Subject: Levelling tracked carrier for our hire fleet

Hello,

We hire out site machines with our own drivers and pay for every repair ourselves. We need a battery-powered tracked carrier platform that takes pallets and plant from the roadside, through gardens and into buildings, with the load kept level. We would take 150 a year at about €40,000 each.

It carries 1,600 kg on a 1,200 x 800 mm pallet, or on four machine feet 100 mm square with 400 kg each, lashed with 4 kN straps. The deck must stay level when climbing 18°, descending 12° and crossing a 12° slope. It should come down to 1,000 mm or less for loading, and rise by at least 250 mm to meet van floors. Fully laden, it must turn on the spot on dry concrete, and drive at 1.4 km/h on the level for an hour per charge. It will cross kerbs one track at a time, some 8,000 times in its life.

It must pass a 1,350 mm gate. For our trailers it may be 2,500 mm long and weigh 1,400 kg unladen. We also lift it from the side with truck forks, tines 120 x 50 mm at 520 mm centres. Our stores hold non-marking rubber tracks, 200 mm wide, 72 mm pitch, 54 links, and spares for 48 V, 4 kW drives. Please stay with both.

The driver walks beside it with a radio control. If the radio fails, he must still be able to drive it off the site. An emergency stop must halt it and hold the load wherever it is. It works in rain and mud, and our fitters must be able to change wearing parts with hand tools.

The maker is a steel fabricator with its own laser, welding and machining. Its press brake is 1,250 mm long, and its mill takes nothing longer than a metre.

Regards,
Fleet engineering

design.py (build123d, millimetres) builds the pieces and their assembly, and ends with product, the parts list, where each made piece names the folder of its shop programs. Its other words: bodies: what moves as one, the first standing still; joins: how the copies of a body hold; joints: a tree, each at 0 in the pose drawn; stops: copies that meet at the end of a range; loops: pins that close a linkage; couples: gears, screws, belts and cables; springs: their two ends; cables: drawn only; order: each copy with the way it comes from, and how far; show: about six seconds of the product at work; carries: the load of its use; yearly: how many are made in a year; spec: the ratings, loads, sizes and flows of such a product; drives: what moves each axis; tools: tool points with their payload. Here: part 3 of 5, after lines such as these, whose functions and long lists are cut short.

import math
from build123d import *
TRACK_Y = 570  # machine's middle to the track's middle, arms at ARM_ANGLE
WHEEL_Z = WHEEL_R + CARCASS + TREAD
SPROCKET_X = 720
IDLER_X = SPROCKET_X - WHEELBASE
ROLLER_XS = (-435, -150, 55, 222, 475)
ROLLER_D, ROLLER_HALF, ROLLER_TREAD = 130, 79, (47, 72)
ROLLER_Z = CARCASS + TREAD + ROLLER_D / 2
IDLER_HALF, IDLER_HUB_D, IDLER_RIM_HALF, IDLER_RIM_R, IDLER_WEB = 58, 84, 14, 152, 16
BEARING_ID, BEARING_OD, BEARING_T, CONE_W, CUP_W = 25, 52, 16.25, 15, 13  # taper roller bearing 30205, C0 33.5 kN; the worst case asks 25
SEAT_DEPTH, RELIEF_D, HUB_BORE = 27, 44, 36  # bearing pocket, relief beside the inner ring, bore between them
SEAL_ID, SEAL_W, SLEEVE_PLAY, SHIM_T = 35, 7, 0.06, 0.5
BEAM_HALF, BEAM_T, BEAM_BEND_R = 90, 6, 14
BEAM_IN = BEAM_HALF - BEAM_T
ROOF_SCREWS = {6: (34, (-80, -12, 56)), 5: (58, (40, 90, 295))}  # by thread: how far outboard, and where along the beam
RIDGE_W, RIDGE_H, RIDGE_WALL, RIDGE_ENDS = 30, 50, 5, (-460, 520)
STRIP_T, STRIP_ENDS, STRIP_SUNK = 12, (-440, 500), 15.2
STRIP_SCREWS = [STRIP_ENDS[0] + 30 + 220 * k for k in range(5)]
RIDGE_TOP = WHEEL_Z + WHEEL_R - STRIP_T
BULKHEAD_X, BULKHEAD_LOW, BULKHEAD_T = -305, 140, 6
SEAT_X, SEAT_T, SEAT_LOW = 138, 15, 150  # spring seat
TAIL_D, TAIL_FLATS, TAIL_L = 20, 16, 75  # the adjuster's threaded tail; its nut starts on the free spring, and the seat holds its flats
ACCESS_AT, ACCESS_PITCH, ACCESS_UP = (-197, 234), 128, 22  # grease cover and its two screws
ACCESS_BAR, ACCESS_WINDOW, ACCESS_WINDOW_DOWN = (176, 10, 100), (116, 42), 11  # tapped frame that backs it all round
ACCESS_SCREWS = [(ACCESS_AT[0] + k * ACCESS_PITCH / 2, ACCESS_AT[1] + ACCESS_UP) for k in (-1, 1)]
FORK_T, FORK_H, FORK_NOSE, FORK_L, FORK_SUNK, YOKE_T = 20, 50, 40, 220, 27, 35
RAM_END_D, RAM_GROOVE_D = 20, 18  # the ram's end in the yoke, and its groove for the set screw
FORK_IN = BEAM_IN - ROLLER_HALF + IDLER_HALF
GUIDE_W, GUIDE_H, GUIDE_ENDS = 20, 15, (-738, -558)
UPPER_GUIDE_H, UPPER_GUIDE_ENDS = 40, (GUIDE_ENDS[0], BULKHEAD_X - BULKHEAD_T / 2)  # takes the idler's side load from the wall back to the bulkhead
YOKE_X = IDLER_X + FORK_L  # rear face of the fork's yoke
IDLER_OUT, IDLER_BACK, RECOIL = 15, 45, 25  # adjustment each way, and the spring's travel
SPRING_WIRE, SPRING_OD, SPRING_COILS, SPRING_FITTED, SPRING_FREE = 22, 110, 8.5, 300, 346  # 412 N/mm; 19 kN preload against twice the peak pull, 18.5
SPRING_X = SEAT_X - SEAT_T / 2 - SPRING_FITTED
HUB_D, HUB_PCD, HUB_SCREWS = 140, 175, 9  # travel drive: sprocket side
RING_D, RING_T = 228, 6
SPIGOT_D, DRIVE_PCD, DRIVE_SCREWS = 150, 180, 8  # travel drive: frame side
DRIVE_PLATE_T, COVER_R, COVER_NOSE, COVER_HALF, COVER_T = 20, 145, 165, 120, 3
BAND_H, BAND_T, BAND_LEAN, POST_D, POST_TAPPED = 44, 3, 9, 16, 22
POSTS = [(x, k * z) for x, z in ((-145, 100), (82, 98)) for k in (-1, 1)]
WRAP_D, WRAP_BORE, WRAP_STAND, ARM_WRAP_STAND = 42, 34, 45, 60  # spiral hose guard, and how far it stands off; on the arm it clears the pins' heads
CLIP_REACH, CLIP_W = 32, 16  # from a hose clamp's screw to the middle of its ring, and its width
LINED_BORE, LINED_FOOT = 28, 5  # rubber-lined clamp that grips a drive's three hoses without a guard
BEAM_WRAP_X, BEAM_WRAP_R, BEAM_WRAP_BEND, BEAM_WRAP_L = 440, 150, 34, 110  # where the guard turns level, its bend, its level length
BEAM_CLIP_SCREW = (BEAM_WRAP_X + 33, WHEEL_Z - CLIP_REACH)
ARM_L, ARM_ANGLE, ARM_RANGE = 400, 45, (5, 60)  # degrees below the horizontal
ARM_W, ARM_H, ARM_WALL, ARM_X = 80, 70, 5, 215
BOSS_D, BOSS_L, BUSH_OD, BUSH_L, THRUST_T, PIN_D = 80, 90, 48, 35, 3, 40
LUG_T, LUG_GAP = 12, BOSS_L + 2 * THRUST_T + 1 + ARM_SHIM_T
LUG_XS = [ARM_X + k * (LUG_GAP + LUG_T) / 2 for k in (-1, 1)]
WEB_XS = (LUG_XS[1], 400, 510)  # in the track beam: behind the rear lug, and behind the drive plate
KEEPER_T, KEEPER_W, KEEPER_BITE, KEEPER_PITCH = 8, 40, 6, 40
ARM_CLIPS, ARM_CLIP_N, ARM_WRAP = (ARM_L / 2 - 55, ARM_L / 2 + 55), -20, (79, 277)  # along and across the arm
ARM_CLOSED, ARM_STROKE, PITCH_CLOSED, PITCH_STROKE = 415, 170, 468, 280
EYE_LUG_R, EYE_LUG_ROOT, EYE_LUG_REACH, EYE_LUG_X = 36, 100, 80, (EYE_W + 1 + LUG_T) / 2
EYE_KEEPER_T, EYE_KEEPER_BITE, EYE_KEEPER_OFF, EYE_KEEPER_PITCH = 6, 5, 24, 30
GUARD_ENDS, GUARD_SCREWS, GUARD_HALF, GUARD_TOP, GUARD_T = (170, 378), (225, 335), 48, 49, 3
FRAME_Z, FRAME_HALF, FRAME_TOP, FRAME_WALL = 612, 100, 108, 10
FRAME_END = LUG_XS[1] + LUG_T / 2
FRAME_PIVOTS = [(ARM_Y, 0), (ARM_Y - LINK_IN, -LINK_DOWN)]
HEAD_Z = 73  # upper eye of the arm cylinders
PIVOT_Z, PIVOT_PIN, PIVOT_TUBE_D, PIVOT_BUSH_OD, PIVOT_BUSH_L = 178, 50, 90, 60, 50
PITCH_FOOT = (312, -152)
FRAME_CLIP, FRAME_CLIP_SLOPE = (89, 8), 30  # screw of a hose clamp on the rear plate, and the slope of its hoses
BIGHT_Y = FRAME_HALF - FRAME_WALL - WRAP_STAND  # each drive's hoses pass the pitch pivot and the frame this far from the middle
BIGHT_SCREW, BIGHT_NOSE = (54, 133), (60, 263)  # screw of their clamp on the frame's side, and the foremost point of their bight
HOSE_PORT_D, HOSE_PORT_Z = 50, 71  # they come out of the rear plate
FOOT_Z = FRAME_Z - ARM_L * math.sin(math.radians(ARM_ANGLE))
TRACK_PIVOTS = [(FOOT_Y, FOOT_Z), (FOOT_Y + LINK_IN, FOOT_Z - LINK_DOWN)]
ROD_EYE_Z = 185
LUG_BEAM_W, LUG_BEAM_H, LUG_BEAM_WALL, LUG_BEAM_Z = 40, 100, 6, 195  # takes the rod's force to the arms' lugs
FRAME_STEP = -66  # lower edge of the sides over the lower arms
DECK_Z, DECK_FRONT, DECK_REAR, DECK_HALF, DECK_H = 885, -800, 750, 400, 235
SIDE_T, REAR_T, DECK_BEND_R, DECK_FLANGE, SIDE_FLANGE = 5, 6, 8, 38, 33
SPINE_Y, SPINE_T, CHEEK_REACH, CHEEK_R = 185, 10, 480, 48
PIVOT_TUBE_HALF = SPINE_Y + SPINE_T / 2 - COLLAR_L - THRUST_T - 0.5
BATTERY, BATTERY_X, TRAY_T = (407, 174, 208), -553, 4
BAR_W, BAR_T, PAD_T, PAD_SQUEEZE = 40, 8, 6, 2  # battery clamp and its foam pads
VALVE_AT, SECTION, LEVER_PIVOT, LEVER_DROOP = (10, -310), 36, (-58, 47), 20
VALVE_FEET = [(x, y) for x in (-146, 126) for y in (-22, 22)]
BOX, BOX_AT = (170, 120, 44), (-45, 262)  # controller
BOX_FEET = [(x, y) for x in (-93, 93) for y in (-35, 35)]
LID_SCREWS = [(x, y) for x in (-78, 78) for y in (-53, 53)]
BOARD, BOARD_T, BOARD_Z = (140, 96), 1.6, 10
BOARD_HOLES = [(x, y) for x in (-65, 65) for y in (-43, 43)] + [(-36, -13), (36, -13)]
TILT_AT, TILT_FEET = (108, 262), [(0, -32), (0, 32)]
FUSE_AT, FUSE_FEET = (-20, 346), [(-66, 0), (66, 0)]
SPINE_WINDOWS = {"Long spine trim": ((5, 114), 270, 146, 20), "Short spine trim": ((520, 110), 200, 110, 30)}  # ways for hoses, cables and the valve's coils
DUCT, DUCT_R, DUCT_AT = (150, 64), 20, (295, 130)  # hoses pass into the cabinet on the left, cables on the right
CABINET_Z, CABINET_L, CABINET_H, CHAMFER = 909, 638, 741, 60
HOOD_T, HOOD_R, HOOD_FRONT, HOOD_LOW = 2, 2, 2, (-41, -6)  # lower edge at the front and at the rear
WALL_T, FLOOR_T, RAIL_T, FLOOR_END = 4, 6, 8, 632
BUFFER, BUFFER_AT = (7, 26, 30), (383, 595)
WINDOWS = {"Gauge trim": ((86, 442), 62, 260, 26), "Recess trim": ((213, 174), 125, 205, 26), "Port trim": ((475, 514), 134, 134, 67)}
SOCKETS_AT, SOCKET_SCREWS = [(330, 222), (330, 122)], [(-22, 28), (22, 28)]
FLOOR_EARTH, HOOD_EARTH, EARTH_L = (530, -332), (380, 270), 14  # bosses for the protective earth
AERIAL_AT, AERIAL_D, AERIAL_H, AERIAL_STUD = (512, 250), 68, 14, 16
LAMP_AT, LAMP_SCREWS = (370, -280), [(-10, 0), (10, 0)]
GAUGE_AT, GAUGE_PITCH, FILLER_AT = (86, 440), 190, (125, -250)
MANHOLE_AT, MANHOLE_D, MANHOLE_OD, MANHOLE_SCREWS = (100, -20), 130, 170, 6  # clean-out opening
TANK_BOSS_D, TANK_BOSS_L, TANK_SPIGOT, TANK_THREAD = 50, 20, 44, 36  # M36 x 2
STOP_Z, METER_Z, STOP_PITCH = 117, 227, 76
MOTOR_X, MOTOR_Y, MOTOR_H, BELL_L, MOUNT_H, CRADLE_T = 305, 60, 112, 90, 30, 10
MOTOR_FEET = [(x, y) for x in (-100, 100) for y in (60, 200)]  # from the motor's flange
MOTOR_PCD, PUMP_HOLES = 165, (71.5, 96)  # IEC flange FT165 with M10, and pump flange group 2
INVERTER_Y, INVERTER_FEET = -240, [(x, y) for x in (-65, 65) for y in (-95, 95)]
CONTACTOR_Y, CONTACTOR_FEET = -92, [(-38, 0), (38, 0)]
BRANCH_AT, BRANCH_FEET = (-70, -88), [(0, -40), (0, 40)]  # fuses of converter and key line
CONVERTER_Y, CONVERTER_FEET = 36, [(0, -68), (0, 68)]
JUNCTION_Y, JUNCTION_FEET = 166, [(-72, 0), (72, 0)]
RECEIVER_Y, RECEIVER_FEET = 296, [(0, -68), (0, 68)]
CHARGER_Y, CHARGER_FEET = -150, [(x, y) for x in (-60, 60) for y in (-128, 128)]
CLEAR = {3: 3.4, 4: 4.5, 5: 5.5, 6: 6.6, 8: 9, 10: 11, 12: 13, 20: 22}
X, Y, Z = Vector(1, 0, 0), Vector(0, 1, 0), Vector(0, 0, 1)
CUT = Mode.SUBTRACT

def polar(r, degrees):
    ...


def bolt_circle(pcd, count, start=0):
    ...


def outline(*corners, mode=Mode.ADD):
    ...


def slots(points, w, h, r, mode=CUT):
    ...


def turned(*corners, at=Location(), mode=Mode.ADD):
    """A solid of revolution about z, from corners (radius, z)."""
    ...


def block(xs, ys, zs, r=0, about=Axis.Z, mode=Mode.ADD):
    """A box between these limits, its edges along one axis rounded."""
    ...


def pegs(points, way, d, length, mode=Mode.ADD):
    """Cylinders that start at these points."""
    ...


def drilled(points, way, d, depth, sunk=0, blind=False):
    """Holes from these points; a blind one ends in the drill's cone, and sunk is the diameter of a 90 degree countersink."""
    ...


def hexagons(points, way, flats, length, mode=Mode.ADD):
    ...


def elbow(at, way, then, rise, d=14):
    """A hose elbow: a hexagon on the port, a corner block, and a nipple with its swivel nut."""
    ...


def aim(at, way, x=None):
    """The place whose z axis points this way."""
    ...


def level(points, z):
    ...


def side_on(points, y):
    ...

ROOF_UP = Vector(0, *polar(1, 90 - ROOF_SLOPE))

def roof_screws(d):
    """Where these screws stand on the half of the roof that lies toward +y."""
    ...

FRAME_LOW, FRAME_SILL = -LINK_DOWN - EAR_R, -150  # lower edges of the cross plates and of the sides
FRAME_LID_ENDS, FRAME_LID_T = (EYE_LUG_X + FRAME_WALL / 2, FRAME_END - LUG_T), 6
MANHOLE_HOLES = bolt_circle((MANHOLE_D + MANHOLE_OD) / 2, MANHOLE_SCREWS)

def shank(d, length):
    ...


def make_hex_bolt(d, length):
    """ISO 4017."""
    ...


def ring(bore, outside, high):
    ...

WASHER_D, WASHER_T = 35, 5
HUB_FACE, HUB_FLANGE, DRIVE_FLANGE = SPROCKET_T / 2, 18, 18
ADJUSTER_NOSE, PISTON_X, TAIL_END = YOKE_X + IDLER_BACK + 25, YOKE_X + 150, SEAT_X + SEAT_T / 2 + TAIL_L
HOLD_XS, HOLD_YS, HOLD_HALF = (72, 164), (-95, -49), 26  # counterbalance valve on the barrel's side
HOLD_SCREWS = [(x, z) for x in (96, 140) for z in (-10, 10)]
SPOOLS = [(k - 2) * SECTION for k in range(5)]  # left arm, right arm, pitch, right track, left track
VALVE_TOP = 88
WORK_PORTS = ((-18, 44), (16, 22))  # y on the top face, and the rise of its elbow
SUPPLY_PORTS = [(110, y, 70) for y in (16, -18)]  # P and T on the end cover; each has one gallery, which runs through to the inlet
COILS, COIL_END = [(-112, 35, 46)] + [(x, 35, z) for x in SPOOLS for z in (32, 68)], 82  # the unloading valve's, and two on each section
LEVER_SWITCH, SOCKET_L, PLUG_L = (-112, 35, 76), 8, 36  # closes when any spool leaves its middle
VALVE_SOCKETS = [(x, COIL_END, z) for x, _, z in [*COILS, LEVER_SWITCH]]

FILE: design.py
def make_valve_bank():
    """Five pressure-compensated sections, which share the pump's flow, between an inlet with relief and unloading valves, and an end cover. Levers face -y."""
    with BuildPart() as bank:
        block((-156, 136), (-33, 33), (0, 8))
        block((-135, 110), (-33, 33), (8, VALVE_TOP - 2))
        block((-135, SPOOLS[0] - SECTION / 2 - 0.5), (-35, 35), (0, VALVE_TOP), 3)
        block((SPOOLS[-1] + SECTION / 2 + 0.5, 110), (-35, 35), (0, VALVE_TOP), 3)
        for k, x in enumerate(SPOOLS):
            block((x - SECTION / 2 + 0.5, x + SECTION / 2 - 0.5), (-35, 35), (8, VALVE_TOP), 2)
            block((x - 15, x + 15), (-68, -35), (20, 78), 4, Axis.Y)  # lever cap
            block((x - 7.1, x + 7.1), (-70, LEVER_PIVOT[0] + 12), (22, 62), mode=CUT)
            drilled([(x - 12.1, *LEVER_PIVOT)], X, 8, 24.2)
            pegs([(x + u, -68, z) for u in (-10.8, 10.8) for z in (27, 72)], -Y, 6, 3)
            for y, rise in WORK_PORTS:
                elbow((x, y, VALVE_TOP), Z, Y if k else -X, rise)
        hexagons([(-112, -35, 55)], -Y, 27, 22)  # relief valve
        pegs([(-112, -35, 55)], -Y, 15, 38)
        pegs(COILS, Y, 32, COIL_END - 35)
        hexagons(SUPPLY_PORTS, X, 22, 6)
        pegs([LEVER_SWITCH], Y, 20, COIL_END - 35)
        pegs(VALVE_SOCKETS, Y, 12, SOCKET_L)
        drilled(level(VALVE_FEET, 0), Z, CLEAR[8], 8)
    return bank.part


def make_valve_plug():
    with BuildPart() as plug:
        turned((6, 0), (7.5, 0), (7.5, 12), (6.5, 13), (6.5, 26), (4, PLUG_L), (0, PLUG_L), (0, SOCKET_L + 1), (6, SOCKET_L + 1))
    return plug.part


YOKE_L = 21


def make_lever_yoke():
    """Pivots about x; its tapped socket faces +z."""
    with BuildPart() as yoke:
        pegs([(-7, 0, 0)], X, 18, 14)
        pegs([(-12, 0, 0)], X, 7.9, 24)
        pegs([(0, 0, 0)], Z, 13, YOKE_L)
        drilled([(0, 0, YOKE_L)], -Z, 8, 13)
    return yoke.part


def hand_lever(points):
    with BuildPart() as lever:
        with BuildLine(Plane.YZ) as path:
            FilletPolyline(*points, radius=16) if len(points) > 2 else Line(*points)
        line = Wire(path.edges())
        with BuildSketch(Plane(line @ 0, z_dir=line % 0)):
            Circle(4)
        sweep(path=line)
        turned((0, -26), (6, -26), (10, 0, 12), (8, 8, 5), (0, 8), at=aim(line @ 1, line % 1))
    return lever.part


def make_short_lever():
    return hand_lever([(0, -11), (0, 36)])


def make_long_lever():
    return hand_lever([(0, -11), (0, 28), (52, 68)])


MOTOR_L, MOTOR_D, ENCODER_L, SHAFT_D, SHAFT_L, PUMP_SHAFT_D, PUMP_SHAFT_L = 270, 200, 22, 28, 44, 18, 40
ROTOR_D = 110
MOTOR_STUDS = [(x, 60, MOTOR_D / 2 + 22) for x in (-28, 0, 28)]
BELL_SCREWS = bolt_circle(MOTOR_PCD, 4, 45)
PUMP_SCREWS = [(x * PUMP_HOLES[0] / 2, z * PUMP_HOLES[1] / 2) for x in (-1, 1) for z in (-1, 1)]
ON_Y = Rot(-90, 0, 0)  # lays a turned shape's axis along +y


def make_motor_stator():
    """Foot and flange motor; origin in the flange's face, shaft toward -y."""
    with BuildPart() as motor:
        turned((15.05, -3), (65, -3), (65, 0), (100, 0), (100, 12), (68, 12), (68, 28), (MOTOR_D / 2 - 8, 28), (MOTOR_D / 2 - 8, MOTOR_L, 14), (26, MOTOR_L), (26, MOTOR_L + ENCODER_L), (0, MOTOR_L + ENCODER_L),
               (0, MOTOR_L - 9.7), (15.05, MOTOR_L - 9.7), (15.05, MOTOR_L - 39.7), (ROTOR_D / 2 + 0.5, MOTOR_L - 39.7), (ROTOR_D / 2 + 0.5, 39.7), (15.05, 39.7), at=ON_Y)
        with Locations(*[Rot(0, a, 0) * Pos(0, MOTOR_L / 2 + 6, MOTOR_D / 2 - 5) for a in range(-120, 121, 15)]):
            Box(4, MOTOR_L - 64, 10)  # cooling ribs
        for k in (-1, 1):
            block((k * 50, k * 115), (40, 220), (-MOTOR_H, 14 - MOTOR_H))
            block((k * 50, k * 64), (40, 220), (-MOTOR_H, -60))
        block((-46, 46), (40, 82), (MOTOR_D / 2 - 22, MOTOR_STUDS[0][2] - 14), 5)
        pegs(MOTOR_STUDS, -Z, 8, 15)
        drilled(level(MOTOR_FEET, -MOTOR_H), Z, CLEAR[10], 14)
        drilled(side_on(BELL_SCREWS, 0), Y, 10, 12)
    return motor.part


def make_motor_rotor():
    with BuildPart() as rotor:
        turned((0, -SHAFT_L - 3), (SHAFT_D / 2, -SHAFT_L - 3), (SHAFT_D / 2, -6), (15, -6), (15, 40), (ROTOR_D / 2, 40), (ROTOR_D / 2, MOTOR_L - 40), (15, MOTOR_L - 40), (15, MOTOR_L - 10), (0, MOTOR_L - 10), at=ON_Y)
        block((-4, 4), (-SHAFT_L, -10), (0, SHAFT_D / 2 + 3))  # key 8 x 7
    return rotor.part


def make_coupling():
    start, end = -6, 6 - BELL_L
    with BuildPart() as coupling:
        turned((SHAFT_D / 2, start), (27.5, start), (27.5, -38), (26, -38), (26, -52), (27.5, -52), (27.5, end), (PUMP_SHAFT_D / 2, end), (PUMP_SHAFT_D / 2, -48), (SHAFT_D / 2, -48), at=ON_Y)
        block((-4, 4), (start, -48), (0, SHAFT_D / 2 + 3.3), mode=CUT)
        block((-3, 3), (end, -48), (0, PUMP_SHAFT_D / 2 + 2.8), mode=CUT)
    return coupling.part


def make_bell_housing():
    with BuildPart() as bell:
        turned((65.05, 0), (100, 0), (100, -12), (71, -12), (68, -BELL_L), (18.3, -BELL_L), (18.3, 4 - BELL_L), (32, 4 - BELL_L), (32, 16 - BELL_L), (60, 16 - BELL_L), at=ON_Y)
        drilled(side_on(BELL_SCREWS, 0), -Y, CLEAR[10], 12)
        drilled(side_on(PUMP_SCREWS, -BELL_L), Y, 8, 15)
    return bell.part


PUMP_L, OUTLET_RISE, SENSOR_L, STRAINER_TAIL = 120, 24, 50, 24
PUMP_OUTLET, PUMP_INLET, PUMP_TAP = (0, -85, 46), (-42, -50, 0), (42, -85, 0)


def make_pump_body():
    """Gear pump; origin in the flange's face, body toward -y."""
    with BuildPart() as pump:
        block((-45, 45), (-16, 0), (-58, 58), 10, Axis.Y)
        block((-40, 40), (-PUMP_L, -16), (-44, 44), 26, Axis.Y)
        block((-42, 42), (-102, -30), (-46, 46), 27, Axis.Y)
        pegs([(0, 0, 0)], Y, 36.5, 3.5)
        turned((0, -112.3), (10.05, -112.3), (10.05, -95.3), (20, -95.3), (20, -34.7), (10.05, -34.7), (10.05, 4), (0, 4), at=ON_Y, mode=CUT)
        elbow(PUMP_OUTLET, Z, -X, OUTLET_RISE, 17)
        hexagons([PUMP_INLET], -X, 32, 10)
        pegs([PUMP_INLET], -X, 25, 30)
        drilled([PUMP_TAP], -X, 10, 13)
        drilled(side_on(PUMP_SCREWS, 0), -Y, CLEAR[8], 16)
    return pump.part


def make_pump_shaft():
    with BuildPart() as shaft:
        turned((0, -112), (10, -112), (10, -95), (19.7, -95), (19.7, -35), (10, -35), (10, 6), (PUMP_SHAFT_D / 2, 6), (PUMP_SHAFT_D / 2, PUMP_SHAFT_L), (0, PUMP_SHAFT_L), at=ON_Y)
        block((-3, 3), (10, PUMP_SHAFT_L - 3), (0, PUMP_SHAFT_D / 2 + 2.5))  # key 6 x 6
    return shaft.part


def make_sensor():
    """Screw-in pressure or temperature sensor, M10, with an M12 plug."""
    with BuildPart() as sensor:
        turned(*shank(10, 10), (5, 0), (9, 0), (9, 36), (6, 38), (6, SENSOR_L), (0, SENSOR_L))
        hexagons([(0, 0, 0)], Z, 19, 8)
    return sensor.part


def make_suction_strainer():
    with BuildPart() as strainer:
        turned((0, -115), (16, -115), (16, -18), (TANK_THREAD / 2, -18), (TANK_THREAD / 2, 0), (13, 0), (13, STRAINER_TAIL), (9.5, STRAINER_TAIL), (9.5, -108), (0, -108))
        hexagons([(0, 0, 0)], Z, 41, 10)
        drilled([(0, 0, 0)], Z, 19, 10)
    return strainer.part


FILTER_X, FILTER_INLET, FILTER_RISE = 54, (54, 40, 0), 30


def make_return_filter():
    """Head and spin-on can. The outlet, toward -x, is an adjustable stud: the head is turned upright, and the nut then locks and seals it."""
    with BuildPart() as unit:
        block((FILTER_X - 40, FILTER_X + 40), (-40, 40), (-24, 24), 14)
        hexagons([(0, 0, 0)], X, 46, 10)
        pegs([(-18, 0, 0)], X, TANK_THREAD, FILTER_X - 20)
        drilled([(-18, 0, 0)], X, 22, 60)
        turned((0, -175), (46, -175, 14), (46, -34), (48, -34), (48, -27), (30, -24), (0, -24), at=Pos(FILTER_X, 0, 0))
        elbow(FILTER_INLET, Y, -Z, FILTER_RISE, 22)
    return unit.part


DRAIN_TAIL, DRAIN_RISE = 36, 18


def hose_tail():
    """For a 13 mm hose."""
    turned((5, 0), (10, 0), (10, 14), (7, 14), (7, DRAIN_TAIL), (5, DRAIN_TAIL))


def make_drain_tail():
    with BuildPart() as tail:
        pegs([(0, 0, 0)], -Z, TANK_THREAD, 18)
        hexagons([(0, 0, 0)], Z, 41, 10)
        drilled([(0, 0, -18)], Z, 10, 28)
        hose_tail()
    return tail.part


def make_drain_outlet():
    """Stands in the cabinet's floor; its plug is undone from below."""
    with BuildPart() as outlet:
        turned(*shank(20, 36), (10, 0), (0, 0))
        hexagons([(0, 0, 0)], Z, 30, 10)
        hose_tail()
        hexagons([(0, 0, -36)], Z, 8, 6, CUT)
    return outlet.part


def make_drain_elbow():
    with BuildPart() as fitting:
        turned(*shank(10, 10), (5, 0), (0, 0))
        elbow((0, 0, 0), Z, X, DRAIN_RISE, 12)
        drilled([(0, 0, -10)], Z, 6, 10 + DRAIN_RISE)
    return fitting.part


def make_clean_out_gasket():
    """2 thick, squeezed by 15 %."""
    with BuildPart() as gasket:
        add(ring(MANHOLE_D, MANHOLE_OD, 2))
        drilled(level(MANHOLE_HOLES, 0), Z, CLEAR[6], 2)
    return gasket.part


def make_filler_cap():
    with BuildPart() as cap:
        turned((5, -16), (TANK_THREAD / 2, -16), (TANK_THREAD / 2, 0), (45, 0), (45, 4), (36, 8, 6), (0, 8), (0, 2), (5, 2))
        block((-3, 3), (-14, 14), (7, 12), 2)
    return cap.part


GAUGE_T = 20


def make_sight_gauge():
    """Lies on z = 0, with its glass between two hollow bolts along y."""
    with BuildPart() as gauge:
        block((-13, 13), (-GAUGE_PITCH / 2 - 18, GAUGE_PITCH / 2 + 18), (0, GAUGE_T), 4)
        block((-9, 9), (-GAUGE_PITCH / 2 + 20, GAUGE_PITCH / 2 - 20), (GAUGE_T - 7, GAUGE_T), mode=CUT)
        pegs([(0, -GAUGE_PITCH / 2 + 19, GAUGE_T - 7)], Y, 11, GAUGE_PITCH - 38)
        with Locations(*[(7.4, 10 * k, GAUGE_T - 7) for k in range(-6, 7)]):
            Box(2.6, 1, 1, mode=CUT)  # ticks of the level scale
        drilled([(0, k * GAUGE_PITCH / 2, 0) for k in (-1, 1)], Z, 10.5, GAUGE_T)
    return gauge.part


def make_gauge_bolt():
    with BuildPart() as bolt:
        add(make_hex_bolt(10, 30))
        drilled([(0, 0, -30)], Z, 4, 24)
    return bolt.part


# ================================================================ bought: electrics and trim
BATTERY_STEP, POSTS_Z = 178, 196
BATTERY_POSTS = [(BATTERY[0] / 2 - 30, y, POSTS_Z) for y in (-45, 45)]  # minus, plus


def make_battery():
    """Front-terminal block; the posts stand on a step at +x."""
    l, w, h = BATTERY
    with BuildPart() as battery:
        block((-l / 2, l / 2), (-w / 2, w / 2), (0, h), 6)
        block((l / 2 - 60, l / 2), (-w / 2, w / 2), (BATTERY_STEP, h), mode=CUT)
        pegs(BATTERY_POSTS, -Z, 18, POSTS_Z - BATTERY_STEP + 1)
    return battery.part


def make_battery_pad():
    with BuildPart() as pad:
        block((-BAR_W / 2, BAR_W / 2), (-75, 75), (-PAD_T, 0))
    return pad.part


BOX_WALL, FOOT_T, LID_T, GASKET_GROOVE = 3, 4, 6, 1.5
GLANDS = [(x, 0) for x in (-51, -17, 17, 51)]  # two for the valve coils, the loom to the cabinet, the inclinometer


def make_controller_box():
    l, w, h = BOX
    with BuildPart() as box:
        block((-l / 2 - 16, l / 2 + 16), (-46, 46), (0, FOOT_T), 6)
        block((-l / 2, l / 2), (-w / 2, w / 2), (0, h), 7)
        block((BOX_WALL - l / 2, l / 2 - BOX_WALL), (BOX_WALL - w / 2, w / 2 - BOX_WALL), (BOX_WALL, h), 4, mode=CUT)
        pegs(level(LID_SCREWS, 1), Z, 11, h - 1)
        pegs(level(BOARD_HOLES, 1), Z, 7, BOARD_Z - 1)
        drilled(level(LID_SCREWS, h), -Z, 4, 12)
        drilled(level(BOARD_HOLES, BOARD_Z), -Z, 3, 7)
        drilled(level(BOX_FEET, 0), Z, CLEAR[6], FOOT_T)
    return box.part


def rim_band(width, zs):
    """A band over the middle of the enclosure's wall."""
    with BuildPart() as band:
        for inset, mode in (((BOX_WALL - width) / 2, Mode.ADD), ((BOX_WALL + width) / 2, CUT)):
            block((inset - BOX[0] / 2, BOX[0] / 2 - inset), (inset - BOX[1] / 2, BOX[1] / 2 - inset), zs, 7 - inset, mode=mode)
    return band.part


def make_controller_gasket():
    return rim_band(1.4, (-0.35, GASKET_GROOVE))  # squeezed by 19 %


def make_controller_lid():
    l, w, _ = BOX
    with BuildPart() as lid:
        block((-l / 2, l / 2), (-w / 2, w / 2), (0, LID_T), 7)
        add(rim_band(2.1, (0, GASKET_GROOVE)), mode=CUT)
        hexagons(level(GLANDS, LID_T), Z, 24, 6)
        pegs(level(GLANDS, LID_T), Z, 22, 22)
        drilled(level(GLANDS, 0), Z, 13, LID_T + 22)
        drilled(level(LID_SCREWS, 0), Z, CLEAR[4], LID_T)
    return lid.part


def cased_unit(size, feet, studs=(), ribs=0):
    """A sealed unit on a base flange, with terminal studs or plugs on top, and cooling ribs along its sides."""
    l, w, h = size
    reach = [max(abs(p[k]) for p in feet) + 8 for k in (0, 1)]
    with BuildPart() as unit:
        block((-max(reach[0], l / 2), max(reach[0], l / 2)), (-max(reach[1], w / 2), max(reach[1], w / 2)), (0, FOOT_T), 4)
        block((-l / 2, l / 2), (-w / 2, w / 2), (FOOT_T, h), 5)
        if ribs:
            with Locations(*[(k * l / 2, (j - (ribs - 1) / 2) * (w - 24) / (ribs - 1), (h + FOOT_T) / 2 + 1) for k in (-1, 1) for j in range(ribs)]):
                Box(16, 6, h - FOOT_T, mode=CUT)
        pegs(level(studs, h), Z, 14, STUD_H)
        drilled(level(feet, 0), Z, CLEAR[6], FOOT_T)
    return unit.part


STUD_H = 12
# body size, screw holes, terminals
INVERTER = ((150, 168, 72), INVERTER_FEET, [(-45, -20), (-45, 20), (-45, 60), (30, 55), (30, 15), (45, -45)])  # U, V, W, B+, B-, signal plug
CONTACTOR = ((56, 52, 74), CONTACTOR_FEET, [(-14, 12), (-14, -12), (14, 0)])  # in, out, coil plug
CONVERTER = ((76, 116, 42), CONVERTER_FEET, [(-20, -38), (0, -38), (0, 38)])  # 48 V plus and minus, 24 V plug
JUNCTION = ((124, 100, 50), JUNCTION_FEET, [(45 * (k % 3 - 1), 7 * (k - 6)) for k in range(13)])  # thirteen plugs
RECEIVER = ((112, 116, 48), RECEIVER_FEET, [(-30, 30), (30, 30), (-18, -46)])  # CAN and supply, cable control, aerial
CHARGER = ((150, 232, 92), CHARGER_FEET, [(-40, -90), (0, -90), (-40, 90), (40, 90), (0, 90)])  # mains plug, earth, 48 V plus and minus, interlock
BRANCH = ((30, 64, 28), BRANCH_FEET, [(0, -22), (0, 0), (0, 22)])  # in, converter, key line
INCLINOMETER = ((48, 44, 26), TILT_FEET, [(0, 0)])
FUSE = ((110, 34, 30), FUSE_FEET, [(-40, 0), (0, 0), (40, 0)])  # in, 200 A, 35 A


def make_inverter():
    return cased_unit(*INVERTER, ribs=10)


def make_contactor():
    return cased_unit(*CONTACTOR)


def make_branch_fuses():
    return cased_unit(*BRANCH)


def make_converter():
    return cased_unit(*CONVERTER, ribs=7)


def make_junction_box():
    return cased_unit(*JUNCTION)


def make_receiver():
    return cased_unit(*RECEIVER)


def make_charger():
    return cased_unit(*CHARGER, ribs=14)


def make_inclinometer():
    return cased_unit(*INCLINOMETER)


def make_fuse_holder():
    return cased_unit(*FUSE)


STOP_TRAVEL, STOP_STUDS = 8, [(x, 0, -74) for x in (-18, 18)]
STOP_HOLES = [(0, k * STOP_PITCH / 2) for k in (-1, 1)]


def make_disconnect_body():
    """Its face lies on z = 0 behind the panel."""
    with BuildPart() as body:
        block((-20, 20), (-46, 46), (-12, 0), 6)
        block((-34, 34), (-30, 30), (-60, -4), 5)
        pegs(STOP_STUDS, Z, 10, 15)
        turned((0, 0), (6.05, 0), (6.05, -14), (10, -14), (10, -18 - STOP_TRAVEL), (0, -18 - STOP_TRAVEL), mode=CUT)
        drilled(level(STOP_HOLES, 0), -Z, 5, 12)
    return body.part


def make_disconnect_plunger():
    with BuildPart() as plunger:
        turned((0, -18), (9.8, -18), (9.8, -14), (6, -14), (6, 20), (4, 20), (4, 30), (0, 30))
    return plunger.part


def make_disconnect_knob():
    with BuildPart() as knob:
        turned((4, 20), (13, 20), (30, 30, 3), (30, 42, 6), (16, 46, 20), (0, 46), (0, 32), (4, 32))
    return knob.part


KEY_DEPTH, KEY_OUT = 45, 42


def make_key_switch_head():
    """Its bezel lies on z = 0, and +y is up."""
    with BuildPart() as head:
        turned((0, -16), (11, -16), (11, 0), (15, 0), (15, 7.5), (13.5, 9), (9.6, 9), (9.6, 2), (0, 2))
        block((-1.5, 1.5), (10, 12.7), (-2, 0))
        block((-2, 2), (9, 12), (-16, -11), mode=CUT)  # clocks the contacts
    return head.part


def make_key_switch_lock():
    with BuildPart() as lock:
        turned((0, 2.05), (9.5, 2.05), (9.5, 10), (9, 10.5), (0, 10.5))
        block((-1, 1), (-4, 4), (10, KEY_OUT - 19))
        block((-1, 1), (-12, 12), (KEY_OUT - 20, KEY_OUT), 7, Axis.X)
        drilled([(-1, 0, KEY_OUT - 5)], X, 5, 2)
    return lock.part


def make_key_switch_nut():
    return ring(22, 28.6, 5)


def make_key_switch_contacts():
    with BuildPart() as contacts:
        block((-15, 15), (-20, 20), (-KEY_DEPTH, -12), 2)
        drilled([(0, 0, -12)], -Z, 22.1, 4)
        block((-1.95, 1.95), (9.1, 12), (-16, -12))
    return contacts.part


METER_DEPTH = 46


def make_battery_meter():
    with BuildPart() as meter:
        turned((0, -METER_DEPTH), (26, -METER_DEPTH), (26, 0), (31, 0), (31, 6, 2), (25, 6), (25, 4), (0, 4))
        block((-17, 17), (2, 10), (3.4, 4), mode=CUT)  # bar display
        block((-13, 13), (-12, -4), (3.4, 4), mode=CUT)  # hour meter
    return meter.part


def make_meter_nut():
    return ring(52, 62, 10)


SOCKET_T, SOCKET_DEPTH, LAMP_L, LAMP_T = 14, 22, 120, 16
INLET_BOX, INLET_GLAND, INLET_EARTH = 48, 14, 14


def make_socket():
    """Flanged inlet with a sprung flap, which hangs from a housing at the top; z = 0 is the hood's face."""
    with BuildPart() as socket:
        block((-43, 43), (-49, 49), (0, 5), 8)
        block((-43, 43), (10, 49), (0, SOCKET_T), 8)
        with BuildSketch(Plane.YZ):
            outline((-46, 5), (8, 5), (8, 24, 3), (-30, 20, 8), (-46, 11))
        extrude(amount=40, both=True)
        pegs([(0, 0, 0)], -Z, 39, SOCKET_DEPTH)
        drilled(level(SOCKET_SCREWS, 0), Z, CLEAR[5], SOCKET_T)
    return socket.part


def make_mains_inlet():
    """Its terminals lie in a sealed housing, with a gland for the mains lead and one for the hood's earth."""
    with BuildPart() as inlet:
        add(make_socket())
        pegs([(0, 0, 0)], -Z, 39, INLET_BOX)
        pegs([(0, 0, -INLET_BOX)], -Z, 17, INLET_GLAND)
        pegs([(INLET_EARTH, 0, -INLET_BOX)], -Z, 9, INLET_GLAND / 2)
    return inlet.part


def make_aerial():
    with BuildPart() as aerial:
        turned(*shank(AERIAL_STUD, 14), (AERIAL_STUD / 2, 0), (AERIAL_D / 2, 0), (AERIAL_D / 2 - 2, AERIAL_H, 8), (0, AERIAL_H))
    return aerial.part


def make_aerial_nut():
    with BuildPart() as nut:
        hexagons([(0, 0, 0)], Z, 22, 6)
        drilled([(0, 0, 0)], Z, AERIAL_STUD, 6)
    return nut.part


def make_load_buffer():
    with BuildPart() as buffer:
        block((-BUFFER[0], 0), (-BUFFER[1] / 2, BUFFER[1] / 2), (-BUFFER[2] / 2, BUFFER[2] / 2), 3, Axis.X)
    return buffer.part


def make_earth_boss():
    with BuildPart() as boss:
        pegs([(0, 0, 0)], Z, 14, EARTH_L)
        drilled([(0, 0, EARTH_L)], -Z, 6, EARTH_L - 2)
    return boss.part


STAR_T, TERMINAL_T, TERMINAL_END = 0.7, 0.8, (22, 0, 2.5)


def make_earth_lock_washer():
    return ring(6.4, 11, STAR_T)


def make_earth_lug():
    """Ring terminal; its wire leaves toward +x."""
    with BuildPart() as lug:
        pegs([(0, 0, 0)], Z, 12, TERMINAL_T)
        block((0, 16), (-2, 2), (0, TERMINAL_T))
        pegs([TERMINAL_END], -X, 4.6, 10)
        drilled([(0, 0, 0)], Z, 6.5, TERMINAL_T)
    return lug.part


def make_lamp():
    with BuildPart() as lamp:
        block((-LAMP_L / 2, LAMP_L / 2), (-12, 12), (-LAMP_T, 0), 5, Axis.X)
        drilled(level(LAMP_SCREWS, 0), -Z, CLEAR[5], LAMP_T)
    return lamp.part


def edge_trim(w, h, r, t=HOOD_T):
    """A U of rubber round the edge of an opening in a wall that stands from y = 0 to t."""
    with BuildPart() as trim:
        with BuildSketch(Plane.XZ.offset(3)):
            slots([(0, 0)], w + 18, h + 18, r + 9, Mode.ADD)
            slots([(0, 0)], w - 5, h - 5, r - 2.5)
        extrude(amount=-t - 6)
        fillet(trim.edges().group_by(Axis.Y)[0], 2.5)
        with BuildSketch(Plane.XZ):
            Rectangle(w + 30, h + 30)
            slots([(0, 0)], w, h, r)
        extrude(amount=-t, mode=CUT)
    return trim.part


def make_long_spine_trim():
    return edge_trim(*SPINE_WINDOWS["Long spine trim"][1:], SPINE_T)


def make_short_spine_trim():
    return edge_trim(*SPINE_WINDOWS["Short spine trim"][1:], SPINE_T)


def make_duct_trim():
    return edge_trim(*DUCT, DUCT_R, REAR_T + WALL_T)


def make_gauge_trim():
    return edge_trim(*WINDOWS["Gauge trim"][1:])


def make_recess_trim():
    return edge_trim(*WINDOWS["Recess trim"][1:])


def make_port_trim():
    return edge_trim(*WINDOWS["Port trim"][1:])


# ================================================================ where each copy stands, how it is held, and in which order it goes in
PLACES, BODIES, JOINS, JOINTS, LOOPS, COUPLES, DRIVES, SPRINGS, STOPS, ORDER = {}, {"left beam": []}, [], [], [], [], [], [], [], []
SIDES = {-1: "left", 1: "right"}
ABOUT_FACE = Rot(0, 0, 180)


def xyz(v):
    return [round(c, 4) + 0.0 for c in Vector(v)]


def put(piece, body, place):
    PLACES.setdefault(piece, []).append(place)
    copy = f"{piece}-{len(PLACES[piece])}"
    BODIES.setdefault(body, []).append(copy)
    return copy


def fit(steps, copies, way=None, travel=0, then=None):
    """One step of assembly: the copies come in from this way; then is a move that comes before it."""
    copies = [copies] if isinstance(copies, str) else list(copies)
    move = {} if way is None else {"path": [xyz(way * travel), xyz(then)]} if then else {"from": xyz(way), "travel": travel}
    steps.append({"put": copies, **move})
    return copies[0] if len(copies) == 1 else copies


def group(name):
    """The steps of a sub-assembly that is built aside."""
    ORDER.append({"group": name, "steps": []})
    return ORDER[-1]["steps"]


def join(kind, copy, *others):
    JOINS.extend([copy, other, kind] for other in others)


def screws(steps, kind, d, length, body, points, way, washers=False, then=None):
    """Screws whose heads bear at these points and face this way."""
    if washers:
        fit(steps, [put("Washer M12", body, aim(p, way)) for p in points], way, 10)
    return fit(steps, [put(f"{kind} M{d}x{length}", body, aim(Vector(p) + way * (WASHER_T * washers), way)) for p in points], way, length + 5, then)


def nuts(steps, d, body, points, way, then=None):
    return fit(steps, [put(f"Lock nut M{d}", body, aim(p, way)) for p in points], way, 2 * d + 6, then)


def joint(name, kind, on, moves, at, axis, span=None, **more):
    JOINTS.append({"name": name, "type": kind, "on": on, "moves": moves, "at": xyz(at), "axis": xyz(axis), **({"range": [round(v, 2) for v in span]} if span else {}), **more})


def loop(a, b, at, axis):
    LOOPS.append({"between": [a, b], "at": xyz(at), "axis": xyz(axis)})


def on_unit(s, x, y, z):
    return Vector(x, s * (TRACK_Y - y), z)


def on_frame(x, y, z):
    return Vector(x, y, FRAME_Z + z)


def on_deck(x, y, z):
    return Vector(x, y, DECK_Z + z)


def on_cabinet(x, y, z):
    return Vector(DECK_REAR + x, y, CABINET_Z + z)

def wheel(piece, name, carrier, at, half):
    """A roller or an idler on its axle, with two taper roller bearings back to back. The shim between them is picked for 0.05 of end play,
    those under the sleeves to fill the beam's or the fork's width. It is packed with grease, and its sleeves are set in sealant"""
    steps = group(name + " set")
    hub = fit(steps, put(piece, name, aim(at, Y)))
    seat = half - SEAT_DEPTH
    for way in (-Y, Y):
        on_axle = lambda piece, out: put(piece, carrier, aim(at + way * (seat + out), way))
        if way == Y:
            fit(steps, put(f"{piece} axle", carrier, aim(at - Y * (SHIM_T / 2), Y)), Y, 2 * half + 20)
            fit(steps, on_axle("Bearing shim", BEARING_T - CONE_W - SHIM_T), Y, 45)
        outer = put("Bearing outer ring", name, aim(at + way * seat, way))
        fit(steps, [on_axle("Bearing inner ring", 0), outer], way, 45)
        fit(steps, on_axle("Bearing shim", BEARING_T), way, 25)
        seal = fit(steps, put("Shaft seal", name, aim(at + way * (half - 1), -way)), way, 25)
        fit(steps, on_axle("Seal sleeve", BEARING_T + SHIM_T), way, 25)
        join("press", hub, outer, seal)
    joint(name, "hinge", carrier, name, at, -Y)
    return hub


def beam_weldment(s):
    """The lugs come bored; they are welded on the jig's mandrels, each of which passes through a whole row."""
    side, inboard, turn = SIDES[s], -s * Y, ABOUT_FACE if s > 0 else Location()
    body, halves, walls, uppers = f"{side} beam", {1: "inner", -1: "outer"}, {}, []
    at = lambda x, y, z: Pos(on_unit(s, x, y, z))
    for k, which in halves.items():  # the guides are welded on first, while the torch reaches under the roof
        steps = group(f"{side} {which} wall set")
        walls[k] = fit(steps, put(f"{side.title()} {which} wall", body, at(0, 0, 0)))
        guides = [put(piece, body, at(sum(ends) / 2, k * (BEAM_IN - GUIDE_W / 2), WHEEL_Z + j * (FORK_H + h + 1) / 2))
                  for piece, ends, h, j in (("Guide bar", GUIDE_ENDS, GUIDE_H, -1), ("Upper guide bar", UPPER_GUIDE_ENDS, UPPER_GUIDE_H, 1))]
        join("weld", walls[k], *fit(steps, guides, -k * inboard, 100))
        uppers.append(guides[1])
    steps = group(f"{side} beam weldment")
    ridge = fit(steps, put("Ridge tube", body, at(0, 0, RIDGE_TOP - RIDGE_H / 2)))
    seat = put("Spring seat", body, at(SEAT_X, 0, WHEEL_Z))
    webs = fit(steps, [put("Beam bulkhead", body, at(BULKHEAD_X, 0, WHEEL_Z)), seat, *[put("Beam web", body, at(x, 0, WHEEL_Z)) for x in WEB_XS]], -Z, 30)
    join("weld", ridge, *webs)
    for k, which in halves.items():
        fit(steps, f"@{side} {which} wall set", k * inboard, 100)
        join("weld", walls[k], ridge, *webs)
    join("weld", webs[0], *uppers)
    join("weld", walls[-1], fit(steps, put("Access bar", body, at(ACCESS_AT[0], ACCESS_BAR[1] / 2 - BEAM_IN, ACCESS_AT[1])), -Z, 210))
    bridge = fit(steps, put("Lug beam", body, at(0, BEAM_HALF + LUG_BEAM_W / 2, LUG_BEAM_Z)), inboard, 30)
    eyes = fit(steps, [put("Rod lug", body, at(k * EYE_LUG_X, BEAM_HALF + EYE_LUG_REACH, ROD_EYE_Z) * turn) for k in (-1, 1)], inboard, 30)
    lugs = [put(piece, body, at(k * x, BEAM_HALF, FOOT_Z) * turn) for piece, x in zip(("Inner track lug", "Outer track lug"), LUG_XS) for k in (-1, 1)]
    plate = put("Drive plate", body, at(SPROCKET_X, BEAM_HALF + DRIVE_PLATE_T / 2, WHEEL_Z))
    join("weld", walls[1], *fit(steps, [*lugs, plate], inboard, 60))
    join("weld", bridge, walls[1], *eyes, *lugs[:2])
    face = BEAM_HALF + DRIVE_PLATE_T
    join("weld", plate, *fit(steps, [put("Cover post", body, aim(on_unit(s, SPROCKET_X + x, face, WHEEL_Z + z), inboard)) for x, z in POSTS], inboard, 30))
    join("weld", plate, fit(steps, put("Cover band", body, at(SPROCKET_X, face + BAND_H / 2, WHEEL_Z)), inboard, 60))
    return seat


def track_unit(s):
    side, inboard = SIDES[s], -s * Y
    beam, fork, adjuster, sprocket = (f"{side} {part}" for part in ("beam", "fork", "adjuster", "sprocket"))
    at = lambda x, y, z: on_unit(s, x, y, z)
    seat = beam_weldment(s)
    rollers = [wheel("Roller", f"{side} roller {k + 1}", beam, at(x, 0, ROLLER_Z), ROLLER_HALF) for k, x in enumerate(ROLLER_XS)]
    idler = wheel("Idler", f"{side} idler", fork, at(IDLER_X, 0, WHEEL_Z), IDLER_HALF)

    steps = group(f"{side} fork set")
    yoke = fit(steps, put("Fork yoke", fork, Pos(at(YOKE_X, 0, WHEEL_Z))))
    for way in (-Y, Y):
        join("weld", yoke, fit(steps, put("Fork bar", fork, aim(at(IDLER_X, 0, WHEEL_Z) + way * FORK_IN, way)), way, 30))
    fit(steps, f"@{side} idler set", -X, 250)
    for way in (-Y, Y):
        screws(steps, "Countersunk screw", 12, 40, fork, [at(IDLER_X, 0, WHEEL_Z) + way * (FORK_IN + FORK_T)], way)

    steps, centre = group(f"{side} drive"), aim(at(SPROCKET_X, 0, WHEEL_Z), inboard)
    motor, hub = fit(steps, [put("Drive motor", beam, centre), put("Drive hub", sprocket, centre)])
    toothed = fit(steps, put("Sprocket", sprocket, centre), -inboard, 120)
    fit(steps, put("Sprocket ring", sprocket, centre * Pos(0, 0, -HUB_FACE - RING_T)), -inboard, 100)
    screws(steps, "Cap screw", 10, 40, sprocket, [(centre * Pos(*p, -HUB_FACE - RING_T)).position for p in bolt_circle(HUB_PCD, HUB_SCREWS)], -inboard)

    steps = group(f"{side} track unit")
    fit(steps, f"@{side} beam weldment")
    spring = fit(steps, put("Recoil spring", beam, aim(at(SPRING_X, 0, WHEEL_Z), X)), -Z, 200)
    along = aim(at(0, 0, WHEEL_Z), X, -inboard)
    barrel, ram = fit(steps, [put("Adjuster barrel", adjuster, along), put("Adjuster ram", fork, along)], -X, 950)
    nut = fit(steps, put("Lock nut M20", adjuster, aim(at(SEAT_X + SEAT_T / 2, 0, WHEEL_Z), X)), X, TAIL_L + 3, -200 * Z)
    fit(steps, f"@{side} fork set", -X, 345)
    screws(steps, "Set screw", 8, 16, fork, [at(YOKE_X - YOKE_T / 2, 0, WHEEL_Z - RAM_GROOVE_D / 2 - 16)], -Z)
    for k in range(len(ROLLER_XS)):
        fit(steps, f"@{side} roller {k + 1} set", -Z, 120)
    for k in (-1, 1):
        screws(steps, "Cap screw", 12, 25, beam, [at(x, k * BEAM_HALF, ROLLER_Z) for x in ROLLER_XS], k * inboard, washers=True)
    for d in ROOF_SCREWS:
        screws(steps, "Button screw", d, 10, beam, [at(p.X, -p.Y, p.Z) for p in roof_screws(d)], Vector(0, s * ROOF_UP.Y, ROOF_UP.Z))
    fit(steps, put("Slide strip", beam, Pos(at(0, 0, RIDGE_TOP))), Z, 30)
    screws(steps, "Countersunk screw", 5, 16, beam, [at(x, 0, RIDGE_TOP + STRIP_T - 2) for x in STRIP_SCREWS], Z)
    fit(steps, f"@{side} drive", -inboard, 61, 400 * X)
    face = BEAM_HALF + DRIVE_PLATE_T
    screws(steps, "Cap screw", 10, 35, beam, [at(SPROCKET_X + x, face, WHEEL_Z + z) for x, z in bolt_circle(DRIVE_PCD, DRIVE_SCREWS, 22.5)], inboard)
    track = put("Rubber track", beam, Pos(at(SPROCKET_X, 0, WHEEL_Z)))
    steps.append({"put": [track], "in_place": "wound"})
    fit(steps, put("Access cover", beam, Pos(at(ACCESS_AT[0], BEAM_T / 2 - BEAM_HALF, ACCESS_AT[1]))), -inboard, 30)
    screws(steps, "Button screw", 8, 16, beam, [at(x, -BEAM_HALF, z) for x, z in ACCESS_SCREWS], -inboard)
    fit(steps, put("Drive cover", beam, Pos(at(SPROCKET_X, face + BAND_H + COVER_T / 2, WHEEL_Z))), inboard, 30)
    screws(steps, "Button screw", 8, 16, beam, [at(SPROCKET_X + x, face + BAND_H + COVER_T, WHEEL_Z + z) for x, z in POSTS], inboard)

    joint(f"{side} track", "hinge", beam, sprocket, at(SPROCKET_X, 0, WHEEL_Z), -Y)
    joint(f"{side} recoil", "slide", beam, adjuster, at(SEAT_X, 0, WHEEL_Z), X, (0, RECOIL))
    joint(f"{side} tension", "slide", adjuster, fork, at(PISTON_X, 0, WHEEL_Z), X, (-IDLER_OUT, IDLER_BACK), holds_by=[barrel, ram])
    SPRINGS.append({"copy": spring, "from": [adjuster, xyz(at(SPRING_X, 0, WHEEL_Z))], "to": [beam, xyz(at(SPRING_X + SPRING_FITTED, 0, WHEEL_Z))]})
    STOPS.extend([{"joint": f"{side} recoil", "at": 0, "between": [nut, seat]}, {"joint": f"{side} recoil", "at": RECOIL, "between": [barrel, seat]},
                  *[{"joint": f"{side} tension", "at": end, "between": [ram, barrel]} for end in (-IDLER_OUT, IDLER_BACK)]])
    for name, copy in [(f"{side} idler", idler), *[(f"{side} roller {k + 1}", roller) for k, roller in enumerate(rollers)]]:
        COUPLES.append({"follows": name, "drive": f"{side} track", "between": [copy, toothed], "belt": track})
    # 612 cm3 a turn give 8.3 Nm a bar. Rated, 7.4 kN a side, takes 186 bar at the pump, which is the motor's rated torque; 25 degrees with full load ask 6.5 kN.
    # Peak, 9.3 kN, is at the relief's 230 bar; a loaded turn on the spot, raised and on dry concrete, asks 8.7.
    # The speed, 1.6 km/h, is that on the level, at 4,000 rpm and 2.5 kW; at rated torque the motor's 4 kW leave 50 degrees a second
    DRIVES.append({"joint": f"{side} track", "by": [motor, hub], "rated": 1350, "peak": 1700, "speed": 140, "brake": True})


def frame_weldment():
    """Plates and lugs come bored, and are welded on the jig's mandrels; the pivot tube's seats are bored afterward."""
    steps = group("frame weldment")
    at = lambda x, y, z: Pos(on_frame(x, y, z))
    floor = fit(steps, put("Frame floor", "frame", at(0, 0, FRAME_SILL)))
    bulkheads = [fit(steps, put("Frame bulkhead", "frame", at(k * LUG_XS[0], 0, 0)), k * X, 30) for k in (-1, 1)]
    walls = fit(steps, [put("Frame side", "frame", at(0, s * (FRAME_HALF - FRAME_WALL / 2), 0)) for s in SIDES], Z, 230)
    webs = fit(steps, [put("Frame web", "frame", at(k * EYE_LUG_X, 0, HEAD_Z)) for k in (-1, 1)], Z, 230)
    end_floors = [fit(steps, put("Frame end floor", "frame", at(k * ARM_X, 0, FRAME_STEP)), k * X, 110) for k in (-1, 1)]
    rib = fit(steps, put("Frame rib", "frame", at(ARM_X, 0, 0)), X, 110)
    ends = [fit(steps, put(piece, "frame", at(k * LUG_XS[1], 0, 0)), k * X, 30) for k, piece in ((-1, "Frame front"), (1, "Frame rear"))]
    lids = fit(steps, [put("Frame lid", "frame", at(0, 0, FRAME_TOP - FRAME_LID_T / 2) * turn) for turn in (ABOUT_FACE, Location())], Z, 30)
    tube = fit(steps, put("Pivot tube", "frame", aim(on_frame(0, 0, PIVOT_Z), Y, -X)), -Y, 320)
    join("weld", floor, *bulkheads)
    join("weld", rib, bulkheads[1], ends[1], end_floors[1])
    for lid, web, end_floor, bulkhead, end in zip(lids, webs, end_floors, bulkheads, ends):
        join("weld", lid, web, end)
        join("weld", end_floor, bulkhead, end)
    for s, wall in zip(SIDES, walls):
        lugs = [put("Cylinder lug", "frame", at(k * EYE_LUG_X, s * (FRAME_HALF + EYE_LUG_REACH), HEAD_Z) * (ABOUT_FACE if s < 0 else Location())) for k in (-1, 1)]
        join("weld", wall, floor, tube, *webs, *bulkheads, *ends, *end_floors, *lids, *fit(steps, lugs, s * Y, 130))
    join("weld", ends[1], *fit(steps, [put("Pitch foot", "frame", at(PITCH_FOOT[0], k * EYE_LUG_X, PITCH_FOOT[1])) for k in (-1, 1)], X, 40))
    for s in SIDES:
        join("press", tube, fit(steps, put("Pivot bush", "frame", aim(on_frame(0, s * PIVOT_TUBE_HALF, PIVOT_Z), s * Y)), s * Y, 60))
    fit(steps, put("Grease nipple", "frame", aim(on_frame(-PIVOT_TUBE_D / 2, 0, PIVOT_Z), -X)), -X, 15)


def frame_hose_ways():
    """For each drive's hoses, a clamp behind the pivot tube and a grommet in the rear plate. The clamp's screw goes in from outside, where a driver reaches it."""
    for s in SIDES:
        inward, screw = -s * Y, on_frame(BIGHT_SCREW[0], s * FRAME_HALF, BIGHT_SCREW[1])
        fit(ORDER, put("Lined hose clamp", "frame", aim(screw + inward * FRAME_WALL, inward, X.cross(inward))), X, 240)
        screws(ORDER, "Button screw", 5, 25, "frame", [screw], -inward)
        nuts(ORDER, 5, "frame", [screw + inward * (FRAME_WALL + LINED_FOOT)], inward, inward * 16 + Z * 130)
    fit(ORDER, [put("Hose grommet", "frame", aim(on_frame(FRAME_END, s * BIGHT_Y, HOSE_PORT_Z), X)) for s in SIDES], X, 30)


def arm_ways(s):
    """Down along an arm, and square to its upper face."""
    c, n = polar(1, ARM_ANGLE)
    return Vector(0, s * c, -n), Vector(0, s * n, c)


def arm(s, name, top, lower, hoses):
    along, up = arm_ways(s)
    steps, foot = group(name + " set"), top + along * ARM_L
    tube = fit(steps, put("Hose arm tube" if hoses else "Arm tube", name, aim(top, up, along) if s < 0 else aim(foot, up, -along)))
    ends = list(zip((top, foot), (-along, along), (-up, -up) if lower else (Z, up)))
    bosses = [fit(steps, put("Arm boss", name, aim(at, X, nipple)), away, 40) for at, away, nipple in ends]
    join("weld", tube, *bosses)
    for boss, (at, _, nipple) in zip(bosses, ends):
        for way in (-X, X):
            join("press", boss, fit(steps, put("Arm bush", name, aim(at + way * (BOSS_L / 2), way)), way, 45))
        fit(steps, put("Grease nipple", name, aim(at + nipple * (BOSS_D / 2), nipple)), nipple, 15)


def arm_pins(body, pivots, way, keeper_from):
    """Two pins through a pair of lugs, and the keeper that locks both. Each shim is picked, and put on the side, where the arm leaves a gap."""
    line = (pivots[1] - pivots[0]).normalized()
    fit(ORDER, [put("Arm shim", body, aim(p - way * LUG_T, -way)) for p in pivots], keeper_from, 110)
    fit(ORDER, [put("Arm pin", body, aim(p, way, k * line)) for p, k in zip(pivots, (1, -1))], way, 130)
    middle, across = (pivots[0] + pivots[1]) / 2, X.cross(line)
    fit(ORDER, put("Arm keeper", body, aim(middle, way, line)), across * math.copysign(1, across.dot(keeper_from)), 80)
    screws(ORDER, "Hex bolt", 10, 20, body, [middle + line * (k * KEEPER_PITCH / 2) + way * KEEPER_T for k in (-1, 1)], way, then=way * 400 + keeper_from * 120)


def eye_pin(body, at, way, toward, keeper_from, then=None):
    """A cylinder's pin, and its keeper on the side toward which the lug is broad."""
    face = at + way * (EYE_LUG_X + LUG_T / 2)
    fit(ORDER, put("Cylinder pin", body, aim(face, way, toward)), way, 66)
    middle = face + toward * EYE_KEEPER_OFF
    fit(ORDER, put("Cylinder keeper", body, aim(middle, way, toward)), keeper_from, 66, then)
    screws(ORDER, "Hex bolt", 8, 16, body, [middle + keeper_from * (k * EYE_KEEPER_PITCH / 2) + way * EYE_KEEPER_T for k in (-1, 1)], way, then=then)


def cylinder(kind, name, head, foot, up, closed):
    """Returns the place of its barrel, and the copies of barrel and rod."""
    steps, place = group(f"{name} cylinder"), aim(head, up, (foot - head).normalized())
    barrel, rod = fit(steps, [put(f"{kind} barrel", f"{name} barrel", place), put(f"{kind} rod", f"{name} rod", place * Pos((foot - head).length - closed, 0, 0))])
    fit(steps, put(f"{kind} holding valve", f"{name} barrel", place), -place.y_axis.direction, 30)
    screws(steps, "Cap screw", 6, 55, f"{name} barrel", [(place * Pos(x, HOLD_YS[0], z)).position for x, z in HOLD_SCREWS], -place.y_axis.direction)
    if kind == "Arm":
        fit(steps, put("Cylinder guard", f"{name} barrel", place), up, 70)
        for k in (-1, 1):
            screws(steps, "Button screw", 6, 10, f"{name} barrel", [(place * Pos(x, k * GUARD_HALF, 0)).position for x in GUARD_SCREWS], k * place.y_axis.direction)
    return place, barrel, rod


def swung(point, about, axis, degrees):
    return about + (point - about).rotate(Axis((0, 0, 0), axis), degrees)


def linkage(name, on, head, foot, feet, axis, closes):
    """The joints of a cylinder whose foot, seen from its head's body, travels between these two places."""
    way = foot - head
    turns = sorted(math.degrees(math.atan2(way.cross(f - head).dot(axis), way.dot(f - head))) for f in feet)
    joint(f"{name} barrel", "hinge", on, f"{name} barrel", head, axis, (min(turns[0], 0) - 2, max(turns[-1], 0) + 2))
    joint(f"{name} stroke", "slide", f"{name} barrel", f"{name} rod", foot, way.normalized(), sorted((f - head).length - way.length for f in feet))
    loop(f"{name} rod", closes, foot, axis)


def hose_guard(piece, clamp, body, place, points, way, ring_side, along):
    """A guard, whose clamps are slid on along it and then screwed down at these points."""
    steps = group(f"{body} hose guard")
    guard = fit(steps, put(piece, body, place))
    for p in points:
        join("clamp", guard, fit(steps, put(clamp, body, aim(p, way, ring_side.cross(way))), along, 260))
    fit(ORDER, f"@{body} hose guard", way, 70)
    screws(ORDER, "Cap screw", 5, 10, body, [p + way * 3 for p in points], way, then=way * 300 + X * 250)


ARM_SWING = tuple(end - ARM_ANGLE for end in ARM_RANGE)  # positive lifts the deck
CYLINDERS = {}


def suspension(s):
    side, (along, up), axis = SIDES[s], arm_ways(s), -s * X
    beam, main = f"{side} beam", f"{side} upper rear arm"
    tops = lambda x: [on_frame(x, s * y, z) for y, z in FRAME_PIVOTS]
    feet = lambda x: [on_unit(s, x, y, z) for y, z in TRACK_PIVOTS]
    for k, end in ((-1, "front"), (1, "rear")):
        for j, tier in ((1, "lower"), (0, "upper")):
            name, top, foot = f"{side} {tier} {end} arm", tops(k * ARM_X)[j], feet(k * ARM_X)[j]
            arm(s, name, top, j == 1, name == main)
            fit(ORDER, f"@{name} set", along, 120)
            if name != main:
                joint(name, "hinge", "frame", name, top, axis, ARM_SWING)
                loop(name, beam, foot, axis)
            elif s < 0:
                joint(f"{side} arm foot", "hinge", beam, name, foot, axis, ARM_SWING)
                joint(f"{side} arm", "hinge", name, "frame", top, -axis, ARM_SWING)
            else:
                joint(f"{side} arm", "hinge", "frame", name, top, axis, ARM_SWING)
                joint(f"{side} arm foot", "hinge", name, beam, foot, -axis, ARM_SWING)
        arm_pins("frame", tops(k * FRAME_END), k * X, s * Y)

    head, foot = on_frame(0, s * (FRAME_HALF + EYE_LUG_REACH), HEAD_Z), on_unit(s, 0, BEAM_HALF + EYE_LUG_REACH, ROD_EYE_Z)
    CYLINDERS[side], barrel, rod = cylinder("Arm", f"{side} lift", head, foot, (s * X).cross(foot - head).normalized(), ARM_CLOSED)
    fit(ORDER, f"@{side} lift cylinder", s * Y, 120)
    eye_pin("frame", head, axis, -s * Y, -Z)
    track_unit(s)
    fit(ORDER, f"@{side} track unit", s * Y, 300)
    for k in (-1, 1):
        arm_pins(beam, feet(k * FRAME_END), k * X, -s * Y)
    eye_pin(beam, foot, axis, -Z, -s * Y)
    linkage(f"{side} lift", "frame", head, foot, [foot + swung(along * ARM_L, Vector(), axis, a) - along * ARM_L for a in ARM_SWING], axis, beam)
    # 66 kN at the motor's rated torque and 83 at the relief, on a lever of 210 mm lowered, 145 as drawn and 112 raised. Lifting the full load to the top,
    # with the tracks scrubbing on dry concrete, asks 68 kN. The torques are those as drawn, and the brake is the counterbalance valve
    DRIVES.append({"joint": f"{side} arm", "by": [barrel, rod], "rated": 9600, "peak": 12000, "speed": 6, "brake": True})

    hose_guard("Beam hose guard", "Hose clamp", beam, Pos(on_unit(s, BEAM_WRAP_X, BEAM_HALF + WRAP_STAND, WHEEL_Z)), [on_unit(s, BEAM_CLIP_SCREW[0], BEAM_HALF, BEAM_CLIP_SCREW[1])], -s * Y, Z, X)
    rear = tops(ARM_X + ARM_W / 2)[0] + up * ARM_CLIP_N
    hose_guard("Arm hose guard", "Long hose clamp", main, aim(rear + along * ARM_WRAP[0] + up * CLIP_REACH + X * ARM_WRAP_STAND, along), [rear + along * x for x in ARM_CLIPS], X, up, along)
    screw, lean = on_frame(FRAME_END, s * FRAME_CLIP[0], FRAME_CLIP[1]), polar(1, FRAME_CLIP_SLOPE)
    fit(ORDER, put("Hose clamp", "frame", aim(screw, X, Vector(0, s * lean[1], lean[0]).cross(X))), X, 70)
    screws(ORDER, "Cap screw", 5, 10, "frame", [screw + X * 3], X)
